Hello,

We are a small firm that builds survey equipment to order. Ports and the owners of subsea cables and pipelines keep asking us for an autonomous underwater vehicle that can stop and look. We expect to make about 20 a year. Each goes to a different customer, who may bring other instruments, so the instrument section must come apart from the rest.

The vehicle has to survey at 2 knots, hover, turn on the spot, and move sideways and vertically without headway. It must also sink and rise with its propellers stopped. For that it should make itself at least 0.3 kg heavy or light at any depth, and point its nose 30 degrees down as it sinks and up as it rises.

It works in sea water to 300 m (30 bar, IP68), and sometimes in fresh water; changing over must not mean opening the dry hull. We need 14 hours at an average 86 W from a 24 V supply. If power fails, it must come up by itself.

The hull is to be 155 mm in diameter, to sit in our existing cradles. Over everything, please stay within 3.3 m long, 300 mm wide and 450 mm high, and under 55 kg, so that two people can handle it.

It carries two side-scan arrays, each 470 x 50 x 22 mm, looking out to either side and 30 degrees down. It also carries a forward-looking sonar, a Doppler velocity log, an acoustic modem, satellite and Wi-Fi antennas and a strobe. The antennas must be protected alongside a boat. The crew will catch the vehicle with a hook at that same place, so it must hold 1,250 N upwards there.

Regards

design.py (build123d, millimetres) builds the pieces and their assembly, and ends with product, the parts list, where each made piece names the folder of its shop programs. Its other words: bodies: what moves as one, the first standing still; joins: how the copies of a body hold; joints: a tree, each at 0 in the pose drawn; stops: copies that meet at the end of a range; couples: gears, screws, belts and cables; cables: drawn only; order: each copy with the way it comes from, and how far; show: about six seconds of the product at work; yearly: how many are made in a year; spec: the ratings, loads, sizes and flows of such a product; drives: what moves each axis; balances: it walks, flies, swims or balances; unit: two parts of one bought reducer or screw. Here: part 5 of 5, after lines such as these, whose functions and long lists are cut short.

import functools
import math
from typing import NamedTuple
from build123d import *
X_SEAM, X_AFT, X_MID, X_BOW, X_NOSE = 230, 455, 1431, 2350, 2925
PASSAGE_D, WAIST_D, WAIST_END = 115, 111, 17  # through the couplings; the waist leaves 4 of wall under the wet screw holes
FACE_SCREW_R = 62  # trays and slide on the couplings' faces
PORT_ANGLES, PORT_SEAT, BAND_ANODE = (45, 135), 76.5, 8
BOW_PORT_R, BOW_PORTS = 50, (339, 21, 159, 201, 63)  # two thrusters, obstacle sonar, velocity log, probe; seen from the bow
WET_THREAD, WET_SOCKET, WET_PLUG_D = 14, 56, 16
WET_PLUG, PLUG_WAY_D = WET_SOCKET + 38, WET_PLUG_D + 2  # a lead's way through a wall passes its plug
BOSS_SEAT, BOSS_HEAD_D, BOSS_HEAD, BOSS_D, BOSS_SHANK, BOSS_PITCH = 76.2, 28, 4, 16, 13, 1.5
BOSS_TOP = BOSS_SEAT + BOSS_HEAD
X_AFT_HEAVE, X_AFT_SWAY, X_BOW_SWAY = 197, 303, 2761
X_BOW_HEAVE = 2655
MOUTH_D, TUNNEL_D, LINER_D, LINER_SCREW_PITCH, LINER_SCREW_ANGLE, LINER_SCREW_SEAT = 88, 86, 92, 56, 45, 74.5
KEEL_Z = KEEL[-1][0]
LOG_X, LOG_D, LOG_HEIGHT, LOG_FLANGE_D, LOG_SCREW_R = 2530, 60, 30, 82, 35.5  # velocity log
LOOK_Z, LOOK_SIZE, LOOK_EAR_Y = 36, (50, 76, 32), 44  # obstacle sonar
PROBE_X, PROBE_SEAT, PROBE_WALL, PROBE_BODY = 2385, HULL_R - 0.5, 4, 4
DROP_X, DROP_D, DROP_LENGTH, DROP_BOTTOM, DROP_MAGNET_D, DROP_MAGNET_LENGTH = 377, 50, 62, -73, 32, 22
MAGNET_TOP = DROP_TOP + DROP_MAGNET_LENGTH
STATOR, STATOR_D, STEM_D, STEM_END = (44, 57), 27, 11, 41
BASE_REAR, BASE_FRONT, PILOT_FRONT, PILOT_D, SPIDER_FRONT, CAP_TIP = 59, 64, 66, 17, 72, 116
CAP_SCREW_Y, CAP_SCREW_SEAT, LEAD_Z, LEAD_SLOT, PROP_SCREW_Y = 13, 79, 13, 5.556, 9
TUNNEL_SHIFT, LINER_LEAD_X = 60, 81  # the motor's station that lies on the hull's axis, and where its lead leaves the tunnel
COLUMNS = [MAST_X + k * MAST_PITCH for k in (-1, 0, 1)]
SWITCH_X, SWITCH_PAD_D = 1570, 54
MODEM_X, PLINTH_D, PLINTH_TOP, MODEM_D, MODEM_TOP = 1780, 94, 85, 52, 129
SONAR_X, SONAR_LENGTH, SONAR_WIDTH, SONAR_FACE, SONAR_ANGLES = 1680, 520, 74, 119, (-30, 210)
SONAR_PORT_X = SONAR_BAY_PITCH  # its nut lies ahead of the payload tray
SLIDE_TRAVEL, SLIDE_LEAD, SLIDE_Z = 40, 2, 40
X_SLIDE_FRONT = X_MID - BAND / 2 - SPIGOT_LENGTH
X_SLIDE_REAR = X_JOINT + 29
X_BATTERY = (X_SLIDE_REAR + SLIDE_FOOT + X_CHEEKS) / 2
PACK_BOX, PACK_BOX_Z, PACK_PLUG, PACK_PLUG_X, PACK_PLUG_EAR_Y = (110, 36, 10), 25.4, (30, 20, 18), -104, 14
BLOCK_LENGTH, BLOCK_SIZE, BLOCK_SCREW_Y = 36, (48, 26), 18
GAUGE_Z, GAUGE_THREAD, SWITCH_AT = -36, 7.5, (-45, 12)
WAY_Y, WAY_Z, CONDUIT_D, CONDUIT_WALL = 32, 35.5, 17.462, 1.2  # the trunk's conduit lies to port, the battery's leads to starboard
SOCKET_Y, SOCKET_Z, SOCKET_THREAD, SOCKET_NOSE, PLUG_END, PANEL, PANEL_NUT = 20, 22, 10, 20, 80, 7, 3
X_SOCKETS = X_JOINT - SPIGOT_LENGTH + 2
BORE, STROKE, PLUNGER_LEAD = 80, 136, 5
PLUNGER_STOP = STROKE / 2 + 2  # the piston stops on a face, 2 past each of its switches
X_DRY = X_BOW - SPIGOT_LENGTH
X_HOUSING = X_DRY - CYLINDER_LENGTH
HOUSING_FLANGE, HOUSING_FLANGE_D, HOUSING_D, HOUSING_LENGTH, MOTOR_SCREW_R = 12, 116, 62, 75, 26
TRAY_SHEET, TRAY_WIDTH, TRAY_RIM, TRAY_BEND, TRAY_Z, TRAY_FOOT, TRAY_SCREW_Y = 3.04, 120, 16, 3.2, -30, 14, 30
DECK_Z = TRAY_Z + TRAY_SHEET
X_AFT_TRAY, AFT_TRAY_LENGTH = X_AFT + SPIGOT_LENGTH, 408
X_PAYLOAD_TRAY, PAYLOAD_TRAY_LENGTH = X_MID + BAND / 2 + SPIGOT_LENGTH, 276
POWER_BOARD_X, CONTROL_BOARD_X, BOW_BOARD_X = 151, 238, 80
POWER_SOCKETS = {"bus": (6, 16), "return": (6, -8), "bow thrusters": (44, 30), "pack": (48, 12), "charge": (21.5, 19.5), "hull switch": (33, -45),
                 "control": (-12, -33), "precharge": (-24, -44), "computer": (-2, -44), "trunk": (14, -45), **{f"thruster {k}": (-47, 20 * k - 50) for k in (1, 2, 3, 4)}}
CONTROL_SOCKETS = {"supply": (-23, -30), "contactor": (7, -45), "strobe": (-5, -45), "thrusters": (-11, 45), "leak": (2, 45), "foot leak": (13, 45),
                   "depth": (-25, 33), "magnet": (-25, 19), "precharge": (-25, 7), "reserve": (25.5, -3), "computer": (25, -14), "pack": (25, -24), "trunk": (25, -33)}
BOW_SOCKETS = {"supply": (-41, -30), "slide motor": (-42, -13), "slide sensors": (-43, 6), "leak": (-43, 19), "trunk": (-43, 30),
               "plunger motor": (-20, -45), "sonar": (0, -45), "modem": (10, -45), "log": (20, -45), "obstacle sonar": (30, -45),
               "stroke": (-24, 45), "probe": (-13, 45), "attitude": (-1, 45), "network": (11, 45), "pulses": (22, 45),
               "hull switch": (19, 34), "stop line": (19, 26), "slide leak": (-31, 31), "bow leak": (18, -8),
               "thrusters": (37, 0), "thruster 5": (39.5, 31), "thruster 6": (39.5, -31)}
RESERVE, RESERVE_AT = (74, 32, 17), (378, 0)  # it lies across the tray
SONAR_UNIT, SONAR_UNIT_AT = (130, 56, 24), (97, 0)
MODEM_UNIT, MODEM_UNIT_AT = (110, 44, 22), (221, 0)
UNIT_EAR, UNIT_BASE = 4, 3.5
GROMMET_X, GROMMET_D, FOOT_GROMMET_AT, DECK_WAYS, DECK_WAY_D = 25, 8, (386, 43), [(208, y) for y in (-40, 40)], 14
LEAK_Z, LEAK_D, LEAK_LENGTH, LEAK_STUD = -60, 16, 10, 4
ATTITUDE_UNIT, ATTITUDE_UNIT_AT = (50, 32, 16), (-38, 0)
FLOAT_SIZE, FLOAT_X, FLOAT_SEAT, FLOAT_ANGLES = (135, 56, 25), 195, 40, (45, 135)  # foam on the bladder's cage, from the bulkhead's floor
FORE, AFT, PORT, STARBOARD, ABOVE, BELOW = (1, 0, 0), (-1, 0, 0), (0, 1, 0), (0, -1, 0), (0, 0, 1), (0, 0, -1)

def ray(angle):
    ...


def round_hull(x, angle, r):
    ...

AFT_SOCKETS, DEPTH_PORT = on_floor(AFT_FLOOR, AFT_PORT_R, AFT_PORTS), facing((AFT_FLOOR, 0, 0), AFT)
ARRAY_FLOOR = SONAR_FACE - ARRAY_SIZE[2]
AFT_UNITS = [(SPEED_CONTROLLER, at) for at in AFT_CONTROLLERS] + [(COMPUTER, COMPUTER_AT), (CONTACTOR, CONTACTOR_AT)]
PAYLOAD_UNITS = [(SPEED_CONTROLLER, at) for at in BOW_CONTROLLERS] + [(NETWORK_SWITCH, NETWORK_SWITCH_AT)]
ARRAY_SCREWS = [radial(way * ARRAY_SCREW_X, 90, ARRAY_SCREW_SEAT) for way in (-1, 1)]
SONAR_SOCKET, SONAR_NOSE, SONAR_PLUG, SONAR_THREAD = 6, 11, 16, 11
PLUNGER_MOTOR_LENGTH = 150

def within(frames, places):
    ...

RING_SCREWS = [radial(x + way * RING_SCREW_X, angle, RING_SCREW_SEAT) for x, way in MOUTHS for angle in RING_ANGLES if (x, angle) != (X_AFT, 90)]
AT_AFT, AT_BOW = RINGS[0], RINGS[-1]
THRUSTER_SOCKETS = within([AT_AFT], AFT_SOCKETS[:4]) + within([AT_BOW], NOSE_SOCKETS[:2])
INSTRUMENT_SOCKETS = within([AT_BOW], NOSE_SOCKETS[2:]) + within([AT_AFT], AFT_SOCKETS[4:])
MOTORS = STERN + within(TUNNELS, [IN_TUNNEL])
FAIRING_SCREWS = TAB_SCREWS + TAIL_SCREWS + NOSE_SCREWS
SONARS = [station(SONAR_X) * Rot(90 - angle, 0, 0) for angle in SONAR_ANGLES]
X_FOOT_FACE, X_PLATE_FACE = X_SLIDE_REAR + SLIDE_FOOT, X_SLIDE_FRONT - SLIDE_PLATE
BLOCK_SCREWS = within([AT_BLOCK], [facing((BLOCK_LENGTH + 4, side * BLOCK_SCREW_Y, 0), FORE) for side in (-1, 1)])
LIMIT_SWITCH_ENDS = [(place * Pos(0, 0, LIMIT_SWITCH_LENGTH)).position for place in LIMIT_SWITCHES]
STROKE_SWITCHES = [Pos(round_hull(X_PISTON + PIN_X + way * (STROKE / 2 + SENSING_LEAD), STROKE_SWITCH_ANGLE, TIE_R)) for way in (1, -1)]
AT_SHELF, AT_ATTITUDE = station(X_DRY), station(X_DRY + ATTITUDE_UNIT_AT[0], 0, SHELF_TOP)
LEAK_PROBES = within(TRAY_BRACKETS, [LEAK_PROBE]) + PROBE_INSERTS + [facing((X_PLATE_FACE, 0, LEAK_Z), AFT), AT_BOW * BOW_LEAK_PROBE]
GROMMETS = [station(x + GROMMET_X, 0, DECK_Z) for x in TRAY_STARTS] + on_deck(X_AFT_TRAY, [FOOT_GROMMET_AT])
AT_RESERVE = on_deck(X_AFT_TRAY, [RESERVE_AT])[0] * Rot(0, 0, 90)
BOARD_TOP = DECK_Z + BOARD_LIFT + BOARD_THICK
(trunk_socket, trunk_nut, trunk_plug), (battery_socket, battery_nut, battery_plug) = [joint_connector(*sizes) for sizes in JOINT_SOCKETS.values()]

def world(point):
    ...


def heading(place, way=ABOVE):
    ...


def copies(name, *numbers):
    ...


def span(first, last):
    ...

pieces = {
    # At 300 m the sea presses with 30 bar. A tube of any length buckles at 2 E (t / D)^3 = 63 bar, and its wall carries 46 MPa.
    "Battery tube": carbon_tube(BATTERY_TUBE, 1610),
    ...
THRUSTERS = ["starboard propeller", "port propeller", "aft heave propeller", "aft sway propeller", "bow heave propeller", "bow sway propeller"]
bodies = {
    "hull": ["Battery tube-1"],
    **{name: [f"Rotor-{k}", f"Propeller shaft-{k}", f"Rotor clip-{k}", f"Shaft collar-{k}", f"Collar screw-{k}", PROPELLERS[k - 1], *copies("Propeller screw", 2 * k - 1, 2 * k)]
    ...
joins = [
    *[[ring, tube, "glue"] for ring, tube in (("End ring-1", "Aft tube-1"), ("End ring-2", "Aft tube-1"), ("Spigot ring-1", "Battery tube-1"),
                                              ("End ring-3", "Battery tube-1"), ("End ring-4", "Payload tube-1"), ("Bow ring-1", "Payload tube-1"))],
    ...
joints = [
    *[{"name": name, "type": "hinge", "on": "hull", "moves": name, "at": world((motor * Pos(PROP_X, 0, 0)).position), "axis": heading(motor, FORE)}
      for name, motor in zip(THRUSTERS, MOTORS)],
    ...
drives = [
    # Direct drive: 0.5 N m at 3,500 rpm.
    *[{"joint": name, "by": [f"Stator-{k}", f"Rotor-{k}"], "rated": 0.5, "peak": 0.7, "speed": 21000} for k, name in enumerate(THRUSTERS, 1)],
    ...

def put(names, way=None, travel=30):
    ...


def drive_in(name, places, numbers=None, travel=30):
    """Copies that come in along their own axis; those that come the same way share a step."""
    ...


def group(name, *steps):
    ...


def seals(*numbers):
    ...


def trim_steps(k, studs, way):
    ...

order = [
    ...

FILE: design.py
    group("bow hull", put("@payload tube"), put("@bow closure", FORE, 660), *drive_in("Ring screw", RING_SCREWS, span(24, 29))),
    group("aft hull", put("@aft tube"), put("@aft closure", AFT, 470), *drive_in("Ring screw", RING_SCREWS, span(1, 5))),
    *[group(f"{name.lower()} {k}", put(f"{name}-{k}"), put(f"Clamp liner-{2 * k - 1 + half}", way, 90)) for k in (1, 2) for half, (name, way) in enumerate((("Upper clamp", BELOW), ("Lower clamp", ABOVE)))],

    put("Battery tube-1"), put("@spigot ring", AFT, 45), put("@ring 3", FORE, 45), *seals(3), *seals(4),
    put("@midship", FORE, 550), *drive_in("Ring screw", RING_SCREWS, span(12, 17)), put("Bond screw-1", AFT),
    # The bow hull's leads hang out of its mouth, and are plugged to the bare payload tray before it is pushed home.
    put("@bow hull", FORE, 330), *drive_in("Ring screw", RING_SCREWS, span(18, 23)),
    put(["Trunk plug-1", "Battery plug-1"], AFT), put("@aft hull", AFT, 130), *drive_in("Ring screw", RING_SCREWS, span(6, 11)),
    *trim_steps(1, "Short trim stud", AFT), put([*copies("Thruster plug", 1, 2, 3, 4), "Instrument plug-4"], AFT), put("@tail", AFT, 110), *drive_in("Fairing screw", FAIRING_SCREWS, span(7, 10)),
    *trim_steps(2, "Trim stud", FORE), put(copies("Thruster plug", 5, 6) + copies("Instrument plug", 1, 2, 3), FORE),
    *[put(f"Float-{k}", ray(180 - angle)) for k, angle in enumerate(FLOAT_ANGLES, 1)], put("@nose", FORE, 280), *drive_in("Fairing screw", FAIRING_SCREWS, span(11, 18)),
    *[put(f"{name}-{k}", heading(SONARS[k - 1]), 40) for k in (1, 2) for name in ("Sonar plug", "Sonar carrier", "Sonar array")],
    *drive_in("Array screw", within(SONARS, ARRAY_SCREWS), travel=40),
    *[step for k in (1, 2) for step in (put(f"@upper clamp {k}", ABOVE, 90), put(f"@lower clamp {k}", BELOW, 90))], put(copies("Clamp bolt", 1, 2, 3, 4), ABOVE, 40),
    put(copies("Clamp nut", 1, 2, 3, 4), BELOW),
    put("Clamp stay-1", ABOVE), put("Stay screw-1", ABOVE),
    put("Hoop-1", STARBOARD), put(copies("Hoop screw", 1, 2), STARBOARD), put("Hoop spacer-1", PORT), put("Hoop screw-3", STARBOARD), put("Hoop-2", PORT), put(copies("Hoop screw", 4, 5, 6), PORT),
    # The drop weight goes in once the vehicle is switched on, and is taken out by hand before it is switched off.
    put("Drop weight-1", BELOW, 75),
]


# ================================================================ wiring
def cable(d, *stops, finish="black rubber"):
    """Stops are (point, heading) on the hull, or (point, heading, body)."""
    return {"d": d, "finish": finish, "through": [[body[0] if body else "hull", world(point), [round(v, 4) for v in Vector(way).normalized()]] for point, way, *body in stops]}


def back(stops):
    return [(point, -Vector(way)) for point, way in stops[::-1]]


def rise(start, toward, z):
    """Up from a socket, and level at the height z."""
    (x, y, foot), (to_x, to_y, *_) = start, toward
    way = Vector(to_x - x, to_y - y)
    return [(start, ABOVE), (Vector(x, y, z) + way.normalized() * min(z - foot, 0.45 * way.length), way)]


def arch(start, end, z):
    return rise(start, end, z) + back(rise(end, start, z))


def drop(end, origin, z):
    return back(rise(end, origin, z))


def board_sockets(x, sockets):
    return {name: Vector(x + dx, y, BOARD_TOP) for name, (dx, y) in sockets.items()}


def on_unit(x, size, at, dx=0, dy=0):
    return (x + at[0] + dx, at[1] + dy, DECK_Z + size[2])


def motor_lead(k):
    """Out of a motor's base; in a tunnel, on through the liner's wall."""
    stops = [((STATOR[1], 0, LEAD_Z), FORE), ((PILOT_FRONT, 0, LEAD_Z), FORE)]
    stops += [((88, 0, LEAD_Z), FORE)] if k < 3 else [((LINER_LEAD_X, 0, z), ABOVE) for z in (LEAD_Z + 15, LINER_D / 2)]
    return [((MOTORS[k - 1] * Pos(point)).position, heading(MOTORS[k - 1], way)) for point, way in stops]


def wet_end(socket):
    return ((socket * Pos(0, 0, WET_PLUG)).position, heading(socket, BELOW))


def dry_end(socket, aside=0):
    return ((socket * Pos(0, aside, -WET_THREAD)).position, heading(socket, BELOW))


def past_cylinder(socket, aside=0):
    """From a bow socket aft along the oil cylinder, and past the housing's flange."""
    _, y, z = dry_end(socket, aside)[0]
    return [dry_end(socket, aside), *[(Vector(x, 0, 0) + Vector(0, y, z).normalized() * r, AFT) for x, r in ((X_DRY - 20, BOW_PORT_R), (X_DRY - 90, WAY_R), (X_HOUSING - 25, WAY_R))]]


def over_cylinder(x, angle):
    return [(round_hull(station_x, angle, WAY_R), AFT) for station_x in (x, X_HOUSING - 25)]


def strand(name, x, y=WAY_Y, z=WAY_Z):
    angle = STRANDS[name][2]
    return (Vector(x, y, z) + ray(angle or 0) * (0 if angle is None else 4.8), FORE)


def in_conduit(name):
    return [strand(name, X_SLIDE_REAR - 6), strand(name, X_SLIDE_FRONT)]


def amidships(name):
    return [strand(name, X_MID + 10, 24, 14), strand(name, X_PAYLOAD_TRAY - 5, 24, 14)]


def trunk(name, start, z, *fore):
    """A strand in its two lengths: from the aft tray to the trunk plug, and from the trunk socket forward."""
    d, colour, _ = STRANDS[name]
    return [cable(d, *rise(start, (X_PLUGS, SOCKET_Y), z), strand(name, X_PLUGS, SOCKET_Y, SOCKET_Z), finish=colour),
            cable(d, strand(name, X_SOCKET_BACKS, SOCKET_Y, SOCKET_Z), *in_conduit(name), *fore, finish=colour)]


def to_bow_board(name, socket, dx=0, z=14):
    return [*amidships(name), *drop(BOW[socket] + (dx, 0, 0), (X_PAYLOAD_TRAY - 5, 24), z)]


def battery_loop(d, out, up, colour):
    """From the pack's plug in a rolling loop to the socket in the hull joint."""
    return cable(d, *[((X_BATTERY + x, y + out, 45 + up), FORE, "battery") for x, y in ((PACK_PLUG_X + PACK_PLUG[0] / 2, 0), (-60, 8))],
                 ((X_BATTERY - 36 + out, -15, 44 + up), STARBOARD), ((X_BATTERY - 60, -38 - out, 42 + up), AFT),
                 *[((x, 2 - WAY_Y - out, WAY_Z + up), AFT) for x in (X_FOOT_FACE + 20, X_SLIDE_REAR - 6)], ((X_SOCKET_BACKS, 2 - SOCKET_Y - out, SOCKET_Z + up), AFT), finish=colour)


def battery_plug(dy, dz):
    return ((X_PLUGS, dy - SOCKET_Y, SOCKET_Z + dz), AFT)


def to_hung_unit(d, start, z, side, dx, *end, finish):
    """Over the deck, and down through one of its grommets."""
    way = Vector(X_PAYLOAD_TRAY + DECK_WAYS[0][0] + dx, side * DECK_WAYS[1][1], DECK_Z)
    return cable(d, *arch(start, way, z), (way - (0, 0, TRAY_SHEET), BELOW), *end, finish=finish)


def sonar_side(x, side, z):
    """Aft under the payload tray, and into the sonar unit's side."""
    return [((x + 40, side * 42, z), AFT), ((x + 15, side * 42, z), AFT), ((x, side * SONAR_UNIT[1] / 2, z), (0, -side, 0))]


def sonar_leads(frame, angle):
    side, x = math.copysign(1, ray(angle).Y), SONAR_X + SONAR_PORT_X
    wet = [((SONAR_PORT_X + 10, 0, BOSS_TOP + SONAR_NOSE + 1), FORE), ((SONAR_PORT_X + 21, 0, ARRAY_FLOOR), (1, 0, 1))]
    return [cable(4, *[((frame * Pos(point)).position, heading(frame, way)) for point, way in wet]),
            cable(3, *[(round_hull(x, angle, r), -ray(angle)) for r in (BOSS_TOP - SONAR_THREAD, BOSS_FOOT)], ((x - 11, side * 44, -31), (-1, 0, -0.6)),
                  ((x - 40, side * 49, -38), AFT), *sonar_side(SONAR_X - 62, side, -37))]


def down_boss(x):
    return [((x, 0, z), BELOW) for z in (STEM_FOOT, BOSS_FOOT)]


def probe_top(k):
    """Up from a leak probe's head."""
    return ((LEAK_PROBES[k - 1] * Pos(0, 0, 6)).position + (0, 0, LEAK_D / 2), ABOVE)


RED, GREY, BLACK_LEAD = "red rubber", "grey rubber", "black rubber"
X_PLUGS, X_SOCKET_BACKS, X_TRAY_END = X_SOCKETS - PLUG_END, X_SOCKETS + SOCKET_THREAD, X_PAYLOAD_TRAY + PAYLOAD_TRAY_LENGTH
X_MOTOR_END, STEM_FOOT, BOSS_FOOT, WAY_R, XT60_POLE = X_HOUSING - HOUSING_LENGTH - PLUNGER_MOTOR_LENGTH, BOSS_TOP - 9, BOSS_SEAT - BOSS_SHANK, 65, 3.6
POWER, CONTROL = board_sockets(X_AFT_TRAY + POWER_BOARD_X, POWER_SOCKETS), board_sockets(X_AFT_TRAY + CONTROL_BOARD_X, CONTROL_SOCKETS)
BOW = board_sockets(X_PAYLOAD_TRAY + BOW_BOARD_X, BOW_SOCKETS)
ON_TERMINAL = Vector(0, 0, 10)  # the battery's two heavy leads end in lugs on the power board's M5 terminals
*aft_controller, computer, contactor = [functools.partial(on_unit, X_AFT_TRAY, *place) for place in AFT_UNITS]
*bow_controller, network = [functools.partial(on_unit, X_PAYLOAD_TRAY, *place) for place in PAYLOAD_UNITS]
# What the conduit holds, filled to 48%: diameter, colour and place round it, or in its middle. The first seven take the trunk plug's 13 contacts.
STRANDS = {"bus": (4.5, RED, 124), "return": (4.5, BLACK_LEAD, 180), "charge": (4.5, RED, 315), "Ethernet": (4, GREY, 233), "hotel": (2.5, RED, 272),
           "data": (2.5, GREY, 358), "hull switch": (2.5, GREY, 28), "limit switch": (2, GREY, 55), "bond": (2, "green rubber", 82), "leak": (2, GREY, None)}

# Rails
#   Thrusters  24 V, 90 A   pack's 100 A outlet -> pack plug -> 10 mm2 leads -> battery plug -> contactor -> power board: a 15 A fuse for each aft speed
#                           controller, and 30 A for the trunk's 4 mm2 pair -> bow board: a 15 A fuse for each bow speed controller
#   Precharge  24 V, 2.7 A  control board: switch, 11 ohm and a diode -> power board: 3 A fuse -> bus; the same lead reads the bus
#   Hotel      24 V, 8 A    pack's 15 A outlet -> battery plug -> power board: fuse and main switch -> control board; 5 A fuse -> trunk -> bow board
#   Payload    24 V, 2 A    fuse on the bow board -> sonar unit, modem unit, velocity log, obstacle sonar
#   Charge     29.4 V, 10 A socket on the hull coupling -> trunk -> power board: fuse and blocking diodes, so that its pins are dead -> pack's 15 A outlet
#   Reserve    12 V, 0.2 A  reserve pack -> control board: a switch that the processor holds shut for a dive, and a diode -> strobe and processor alone, for a day
#   12 V, 1 A               converter on the power board -> computer
#   5 V, 1 A                converters on the control and bow boards -> sensors, encoders, network switch, attitude unit
# Motors, brake, sensors
#   Stern and aft tunnel thrusters (15 A peak, sensorless): speed controllers 1-4, by the aft bulkhead's sockets; pulses from the control board
#   Bow tunnel thrusters: speed controllers 5 and 6, by the bow bulkhead's sockets; pulses from the bow board
#   Slide motor with encoder (1 A), plunger motor with encoder (1.4 A) and brake: the bow board's two bridges and brake switch
#   Position gauge, limit and stroke switches, four leak probes, temperature probe, attitude unit: their sockets on the bow board
#   Depth sensor, two aft leak probes, strobe, contactor coil, drop magnet (0.1 A, from the hotel rail only): their sockets on the control board
#   RS-485 joins control board, bow board and the pack, which reports its current. Antennas: coax to the computer
#   Network switch: computer (by the trunk), sonar unit, modem unit, velocity log, obstacle sonar. Arrays: sonar unit. Modem head: modem unit
# Plugs on the boards: within a bay, sockets of one series and pin count have one pin-out and one purpose, so that no lead fits where it does harm
#   Both bays    VH 2 hotel rail, XA 2 stop line, PH 2 RS-485, PH 3 leak probes, XT30 female speed controllers
#   Aft bay      XT60 female bow thrusters, XT60 male charge, XT30 male pack, VH 3 trunk's fused hotel rail, XA 3 precharge, XA 4 computer's 12 V,
#                XH 2 strobe, XH 3 drop magnet, XH 4 contactor, PH 4 depth sensor, PH 5 pulses, ZH 2 reserve, ZH 3 computer's serial line
#   Payload bay  XT60 male bus, XH 2 payload rail, XH 3 network switch, XH 6 slide motor, XH 8 plunger motor, PH 4 stroke switches, PH 5 slide sensors,
#                ZH 2 temperature probe, ZH 3 pulses, ZH 4 attitude unit
# Start: a bus that is live before its precharge shows a welded contactor. Otherwise it is charged for 0.3 s to within 2 V, and the contactor closes on 60 A at most.
# Stop: the hull switch works the main switch, which feeds both bridges and the contactor's coil, so its magnet cuts all eight drives.
#   Its lead is plugged to the bow board, which passes it straight on to the trunk.
# A blown thruster fuse or a low pack fills the bladder and drives the heave thrusters up; a leak drops the weight as well.
# A dead hotel rail or a hung processor lets go of the weight by itself, and the strobe flashes on from the reserve.
# Each lead has a service loop of up to 350 at the hull joints and in the fairings, so that they can be drawn apart and unplugged; it is drawn without
cables = [
    # In the flooded ends
    *[cable(5, *motor_lead(k), ((104, side * 49, 0), (2, -side, 0)), ((126, side * 38, 0), (2, -side, 0)), ((158, side * 39, 0), (2, side, 0.4)),
            ((X_AFT_HEAVE, side * 54, 12), FORE), ((250, side * 38, 30), (2, -side, 1.2)), ((X_AFT_SWAY, side * 16, 53), FORE), ((350, side * 38, 24), (1, side * 0.4, -1.1)),
            wet_end(THRUSTER_SOCKETS[n])) for k, side, n in ((1, -1, 0), (2, 1, 3))],
    cable(5, *motor_lead(3), ((X_AFT_HEAVE + 15, 61, -21), FORE), ((246, 40, 4), (0.6, -1, 1.6)), ((X_AFT_SWAY, -2, 55), (1, -0.3, 0)), wet_end(THRUSTER_SOCKETS[1])),
    cable(5, *motor_lead(4), ((X_AFT_SWAY + 15, 21, 61), FORE), wet_end(THRUSTER_SOCKETS[2])),
    cable(4, ((DROP_X - 12, 0, MAGNET_TOP), ABOVE), wet_end(INSTRUMENT_SOCKETS[3])),
    cable(5, *motor_lead(5), ((X_BOW_HEAVE - 15, 61, -21), AFT), (round_hull(2560, 205, 54), AFT), wet_end(THRUSTER_SOCKETS[4])),
    cable(5, *motor_lead(6), ((X_BOW_SWAY - 15, 21, 61), AFT), ((X_BOW_HEAVE, 54, 14), AFT), *[((x, 55, 6), AFT) for x in (2590, 2455)], wet_end(THRUSTER_SOCKETS[5])),
    cable(5, ((X_NOSE - LOOK_SIZE[0], -14, LOOK_Z), AFT), ((X_BOW_SWAY, -18, 53), AFT), ((X_BOW_HEAVE, -54, 8), AFT), *[((x, -55, 6), AFT) for x in (2590, 2455)],
          wet_end(INSTRUMENT_SOCKETS[0])),
    cable(5, ((LOG_X - LOG_D / 2, 0, KEEL_Z + LOG_HEIGHT - 4), AFT), (round_hull(2460, 318, 53), (-1, -0.6, 0.7)), wet_end(INSTRUMENT_SOCKETS[1])),
    cable(3, ((PROBE_X, 0, PROBE_SEAT - PROBE_WALL - PROBE_BODY), BELOW), *[((x, -2, 55), FORE) for x in (PROBE_X + 14, PROBE_X + 36)], ((PROBE_X + 48, 11, 50), (0, 1, -0.4)),
          wet_end(INSTRUMENT_SOCKETS[2])),
    *[lead for frame, angle in zip(SONARS, SONAR_ANGLES) for lead in sonar_leads(frame, angle)],

    # The battery
    battery_loop(6.5, 0, 3.4, RED), battery_loop(6.5, 0, -3.4, BLACK_LEAD), battery_loop(4.5, 5.5, 0, GREY),
    cable(6.5, battery_plug(3, 4), ((contactor(10)[0], 12, 40), PORT), (contactor(10, 7), BELOW), finish=RED),
    cable(6.5, *arch(contactor(-10, 7), POWER["bus"] + ON_TERMINAL, 42), finish=RED),
    cable(6.5, battery_plug(3, -4), *drop(POWER["return"] + ON_TERMINAL, (X_PLUGS, -SOCKET_Y), 14)),
    cable(3.5, battery_plug(-4, 3), *drop(POWER["pack"], (X_PLUGS, -SOCKET_Y), 24), finish=RED),
    cable(2.5, battery_plug(-4, -3), *drop(CONTROL["pack"], (X_PLUGS, -SOCKET_Y), 10), finish=GREY),

    # On the aft tray
    *[cable(5, dry_end(THRUSTER_SOCKETS[n]), (aft_controller[n](-14), (1, 0, -0.6))) for n in (0, 3)],
    *[cable(5, dry_end(THRUSTER_SOCKETS[n]), (aft_controller[n](-8), (0.4, 0, -1))) for n in (1, 2)],
    *[cable(5, *arch(POWER[f"thruster {n + 1}"], aft_controller[n](4), 3), finish=RED) for n in range(4)],
    *[cable(1.5, *arch(CONTROL["thrusters"], aft_controller[n](14, 8), 12 + 2 * n), finish=GREY) for n in range(4)],
    cable(3, *arch(POWER["control"], CONTROL["supply"], 4), finish=RED),
    cable(3, *arch(POWER["computer"], computer(-25, -16), 14), finish=RED),
    cable(2.5, *arch(CONTROL["computer"], computer(-25, -3), 10), finish=GREY),
    cable(2, *arch(CONTROL["contactor"], contactor(-14, -12), 32), finish=GREY),
    cable(2.5, *arch(POWER["precharge"], CONTROL["precharge"], 8), finish=RED),
    cable(3, dry_end(INSTRUMENT_SOCKETS[3]), *drop(CONTROL["magnet"], (X_AFT_TRAY, 0), 30)),
    cable(2.5, *arch(AT_RESERVE.position + (-6, 4, RESERVE[2]), CONTROL["reserve"], 2), finish=RED),
    cable(2, probe_top(3), (GROMMETS[2].position - (0, 0, 6), ABOVE), *arch(GROMMETS[2].position + (0, 0, 2), CONTROL["foot leak"], 20), finish=GREY),
    cable(2, dry_end(AT_AFT * DEPTH_PORT), *drop(CONTROL["depth"], (X_AFT_TRAY, 0), 22), finish=GREY),
    *[cable(2, probe_top(k), *arch(GROMMETS[k - 1].position + (0, 0, 2), socket, z), finish=GREY) for k, socket, z in ((1, CONTROL["leak"], 26), (2, BOW["leak"], -2))],
    *[cable(2.5, *down_boss(x), ((x + 12, -3, 51), FORE), *drop(computer(dx, -16), (x, 0), 40)) for x, dx in zip(COLUMNS, (6, -8))],
    *[cable(1.5, *down_boss(COLUMNS[2] + dx), (CONTROL["strobe"] + (dx, 0, 0), BELOW), finish=colour) for dx, colour in ((-1.25, RED), (1.25, GREY))],

    # The trunk
    *trunk("bus", POWER["bow thrusters"] + (0, XT60_POLE, 0), 30, *to_bow_board("bus", "thrusters", XT60_POLE, 20)),
    *trunk("return", POWER["bow thrusters"] - (0, XT60_POLE, 0), 22, *to_bow_board("return", "thrusters", -XT60_POLE)),
    *trunk("charge", POWER["charge"], 20, (round_hull(X_MID - 20, PORT_ANGLES[1], 39), FORE),
           *[(round_hull(X_MID, PORT_ANGLES[1], r), ray(PORT_ANGLES[1])) for r in (WAIST_D / 2, PORT_SEAT - WET_THREAD)]),
    *trunk("Ethernet", computer(-25, 16), 18, *amidships("Ethernet"), *drop(network(-14, 10), (X_PAYLOAD_TRAY, 24), 12)),
    *trunk("hotel", POWER["trunk"], 28, *to_bow_board("hotel", "supply", z=8)),
    *trunk("data", CONTROL["trunk"], 26, *to_bow_board("data", "trunk", z=8)),
    *trunk("hull switch", POWER["hull switch"], 34, *to_bow_board("hull switch", "stop line", z=24)),
    cable(2.5, *down_boss(SWITCH_X), (BOW["hull switch"], BELOW), finish=GREY),
    cable(2, probe_top(4), ((X_FOOT_FACE - 4, 0, -40), AFT), ((X_SLIDE_REAR - 12, 30, -22), (-0.4, 1, 1)), ((X_SLIDE_REAR - 24, 40, 14), (0, -0.2, 1)), *in_conduit("leak"),
          *to_bow_board("leak", "slide leak", -2, 12), finish=GREY),
    cable(2, (LIMIT_SWITCH_ENDS[1], AFT), ((X_SLIDE_REAR - 28, -42, 28), (0, 0.3, 1)), ((X_SLIDE_REAR - 30, 0, 47), PORT), *in_conduit("limit switch"),
          *to_bow_board("limit switch", "slide sensors", z=10), finish=GREY),
    cable(2, ((X_SOCKETS - 4, 3, FACE_SCREW_R - 2), (-0.4, 0.5, -1)), ((X_SOCKETS + 4, 12, 49), FORE), *in_conduit("bond"),
          strand("bond", X_SLIDE_FRONT + BLOCK_LENGTH - 4), (BLOCK_SCREWS[1].position + (3, 3.5, 0), STARBOARD), finish=STRANDS["bond"][1]),

    # On the payload tray
    cable(4, ((X_SLIDE_FRONT + BLOCK_LENGTH + 72, 0, SLIDE_Z), FORE), (BOW["slide motor"], BELOW), finish=GREY),
    cable(2, ((X_MID + 22, 0, GAUGE_Z + 6.5), ABOVE), *drop(BOW["slide sensors"] - (0, 3, 0), (X_MID, 0), 2), finish=GREY),
    cable(2, probe_top(5), ((X_PLATE_FACE - 8, 14, -36), ABOVE), ((X_PLATE_FACE, 10, -10), FORE), *drop(BOW["slide leak"] + (2, 0, 0), (X_MID, 10), 0), finish=GREY),
    cable(2, ((X_DRY - LEAK_LENGTH, 0, LEAK_Z), AFT), *over_cylinder(X_DRY - 90, 290), ((X_TRAY_END + 60, -38, -20), (-1, 0, 0.8)), ((X_TRAY_END, -30, 20), AFT),
          *drop(BOW["bow leak"], (X_TRAY_END, -30), 20), finish=GREY),
    cable(2, (LIMIT_SWITCH_ENDS[0], FORE), *drop(BOW["slide sensors"] + (0, 3, 0), (X_MID, SWITCH_AT[0]), 6), finish=GREY),
    *[cable(5, *arch(BOW[f"thruster {k}"], controller(4), 6), finish=RED) for k, controller in enumerate(bow_controller, 5)],
    *[cable(1.5, *arch(BOW["pulses"], controller(-16, 8), z), finish=GREY) for controller, z in zip(bow_controller, (-2, 2))],
    cable(2.5, *arch(BOW["network"], network(-14), 8), finish=RED),
    cable(5, *past_cylinder(THRUSTER_SOCKETS[4]), ((X_TRAY_END + 20, 46, 0), AFT), *drop(bow_controller[0](16), (X_TRAY_END, 46), 6)),
    cable(5, *past_cylinder(THRUSTER_SOCKETS[5]), ((X_TRAY_END, 10, 44), (-1, -0.7, 0)), *drop(bow_controller[1](16), (X_TRAY_END, 10), 26)),
    *[lead for socket, name, z, dy in zip(INSTRUMENT_SOCKETS, ("obstacle sonar", "log"), (24, 16), (0, -10)) for lead in (
        cable(3, *past_cylinder(socket, 2.2), ((X_TRAY_END + 20, -48, z), AFT), *drop(BOW[name], (X_TRAY_END, -48), z), finish=RED),
        cable(4, *past_cylinder(socket, -1.7), ((X_TRAY_END + 20, -40, z), AFT), *drop(network(12, dy), (X_TRAY_END - 40, -40), z), finish=GREY))],
    cable(3, *past_cylinder(INSTRUMENT_SOCKETS[2]), ((X_TRAY_END, 26, 42), AFT), *drop(BOW["probe"], (X_TRAY_END, 26), 28), finish=GREY),
    cable(3, (AT_ATTITUDE.position + (UNIT_EAR * 2 + 1 - ATTITUDE_UNIT[0] / 2, 10, 11), AFT), *over_cylinder(X_DRY - 120, 104), ((X_TRAY_END, 20, 46), AFT),
          *drop(BOW["attitude"], (X_TRAY_END, 20), 32), finish=GREY),
    *[cable(2, (place.position + (-6, 10, 6), AFT), *over_cylinder(place.position.X - 40, 60 + 4 * n), ((X_TRAY_END, 12 - 4 * n, 52), AFT),
            *drop(BOW["stroke"] + (4 * n - 2, 0, 0), (X_TRAY_END, 10), 36 + 3 * n), finish=GREY) for n, place in enumerate(STROKE_SWITCHES)],
    cable(5, ((X_MOTOR_END, 0, 10), AFT), *drop(BOW["plunger motor"], (X_MOTOR_END, 0), 18), finish=GREY),
    *[to_hung_unit(d, start, z, -1, dx, *sonar_side(SONAR_X - x, -1, low), finish=colour)
      for d, start, z, dx, x, low, colour in ((3, BOW["sonar"], 10, -2.4, 100, -43, RED), (4, network(-2, -14), 4, 1.8, 80, -48, GREY))],
    *[to_hung_unit(d, start, z, 1, dx, ((X_PAYLOAD_TRAY + DECK_WAYS[1][0] + dx, MODEM_UNIT[1] / 2, -46), STARBOARD), finish=colour)
      for d, start, z, dx, colour in ((3, BOW["modem"], 0, 2.4, RED), (4, network(-2, 14), 4, -1.8, GREY))],
    cable(4, *down_boss(MODEM_X), ((MODEM_X, 30, 10), BELOW), ((MODEM_X, 24, -28), (0, -0.3, -1)), ((X_TRAY_END - 9, 16, -44), AFT)),
]


def turns(*counts):
    return {name: 360 * count for name, count in zip(THRUSTERS, counts)}


product = {
    "name": "Hovering survey AUV, 155 mm class",
    "yearly": 20,
    "pieces": pieces,
    "bodies": bodies,
    "joins": joins,
    "joints": joints,
    "couples": [{"follows": "slide screw", "drive": "battery slide", "ratio": -360 / SLIDE_LEAD, "between": ["Lead screw-1", "Lead nut-1"], "unit": True},
                {"follows": "plunger screw", "drive": "buoyancy plunger", "ratio": -360 / PLUNGER_LEAD, "between": ["Ball screw-1", "Ball nut-1"], "unit": True}],
    "stops": [{"joint": "battery slide", "at": SLIDE_TRAVEL, "between": ["Battery cradle-1", "Buffer-1"]},
              {"joint": "battery slide", "at": -SLIDE_TRAVEL, "between": ["Battery cradle-1", "Buffer-3"]},
              {"joint": "buoyancy plunger", "at": PLUNGER_STOP, "between": ["Piston-1", "Bow bulkhead-1"]},
              {"joint": "buoyancy plunger", "at": -PLUNGER_STOP, "between": ["Piston-1", "Bearing housing-1"]}],
    "drives": drives,
    "balances": True,
    "cables": cables,
    "order": order,
    "show": [{"move": {**turns(0, 0, 3, 0, 3, 0), "battery slide": SLIDE_TRAVEL, "buoyancy plunger": -STROKE / 2}, "seconds": 1.5},
             {"move": {**turns(5, -5, 3, 0, 3, 0), "battery slide": 0, "buoyancy plunger": 0}, "seconds": 1.5, "steady": True},
             {"move": {**turns(7, -3, 3, 3, 3, -3)}, "seconds": 1.5, "steady": True},
             {"move": {**turns(10, -6, 0, 3, 0, -3), "battery slide": -SLIDE_TRAVEL, "buoyancy plunger": STROKE / 2}, "seconds": 1.5}],
    # The frame carries three times that weight; the oil bears the sea's pressure at 300 m.
    "spec": {"grams": 42000, "size": [2930, 240, None], "volts": 24, "watts": 86, "run_hours": 14, "ip": 68,
             "loads": [{"on": "Hoop spacer-1", "newtons": 1250, "way": ABOVE}, {"in": "Oil cylinder-1", "bar": 30}]},
}
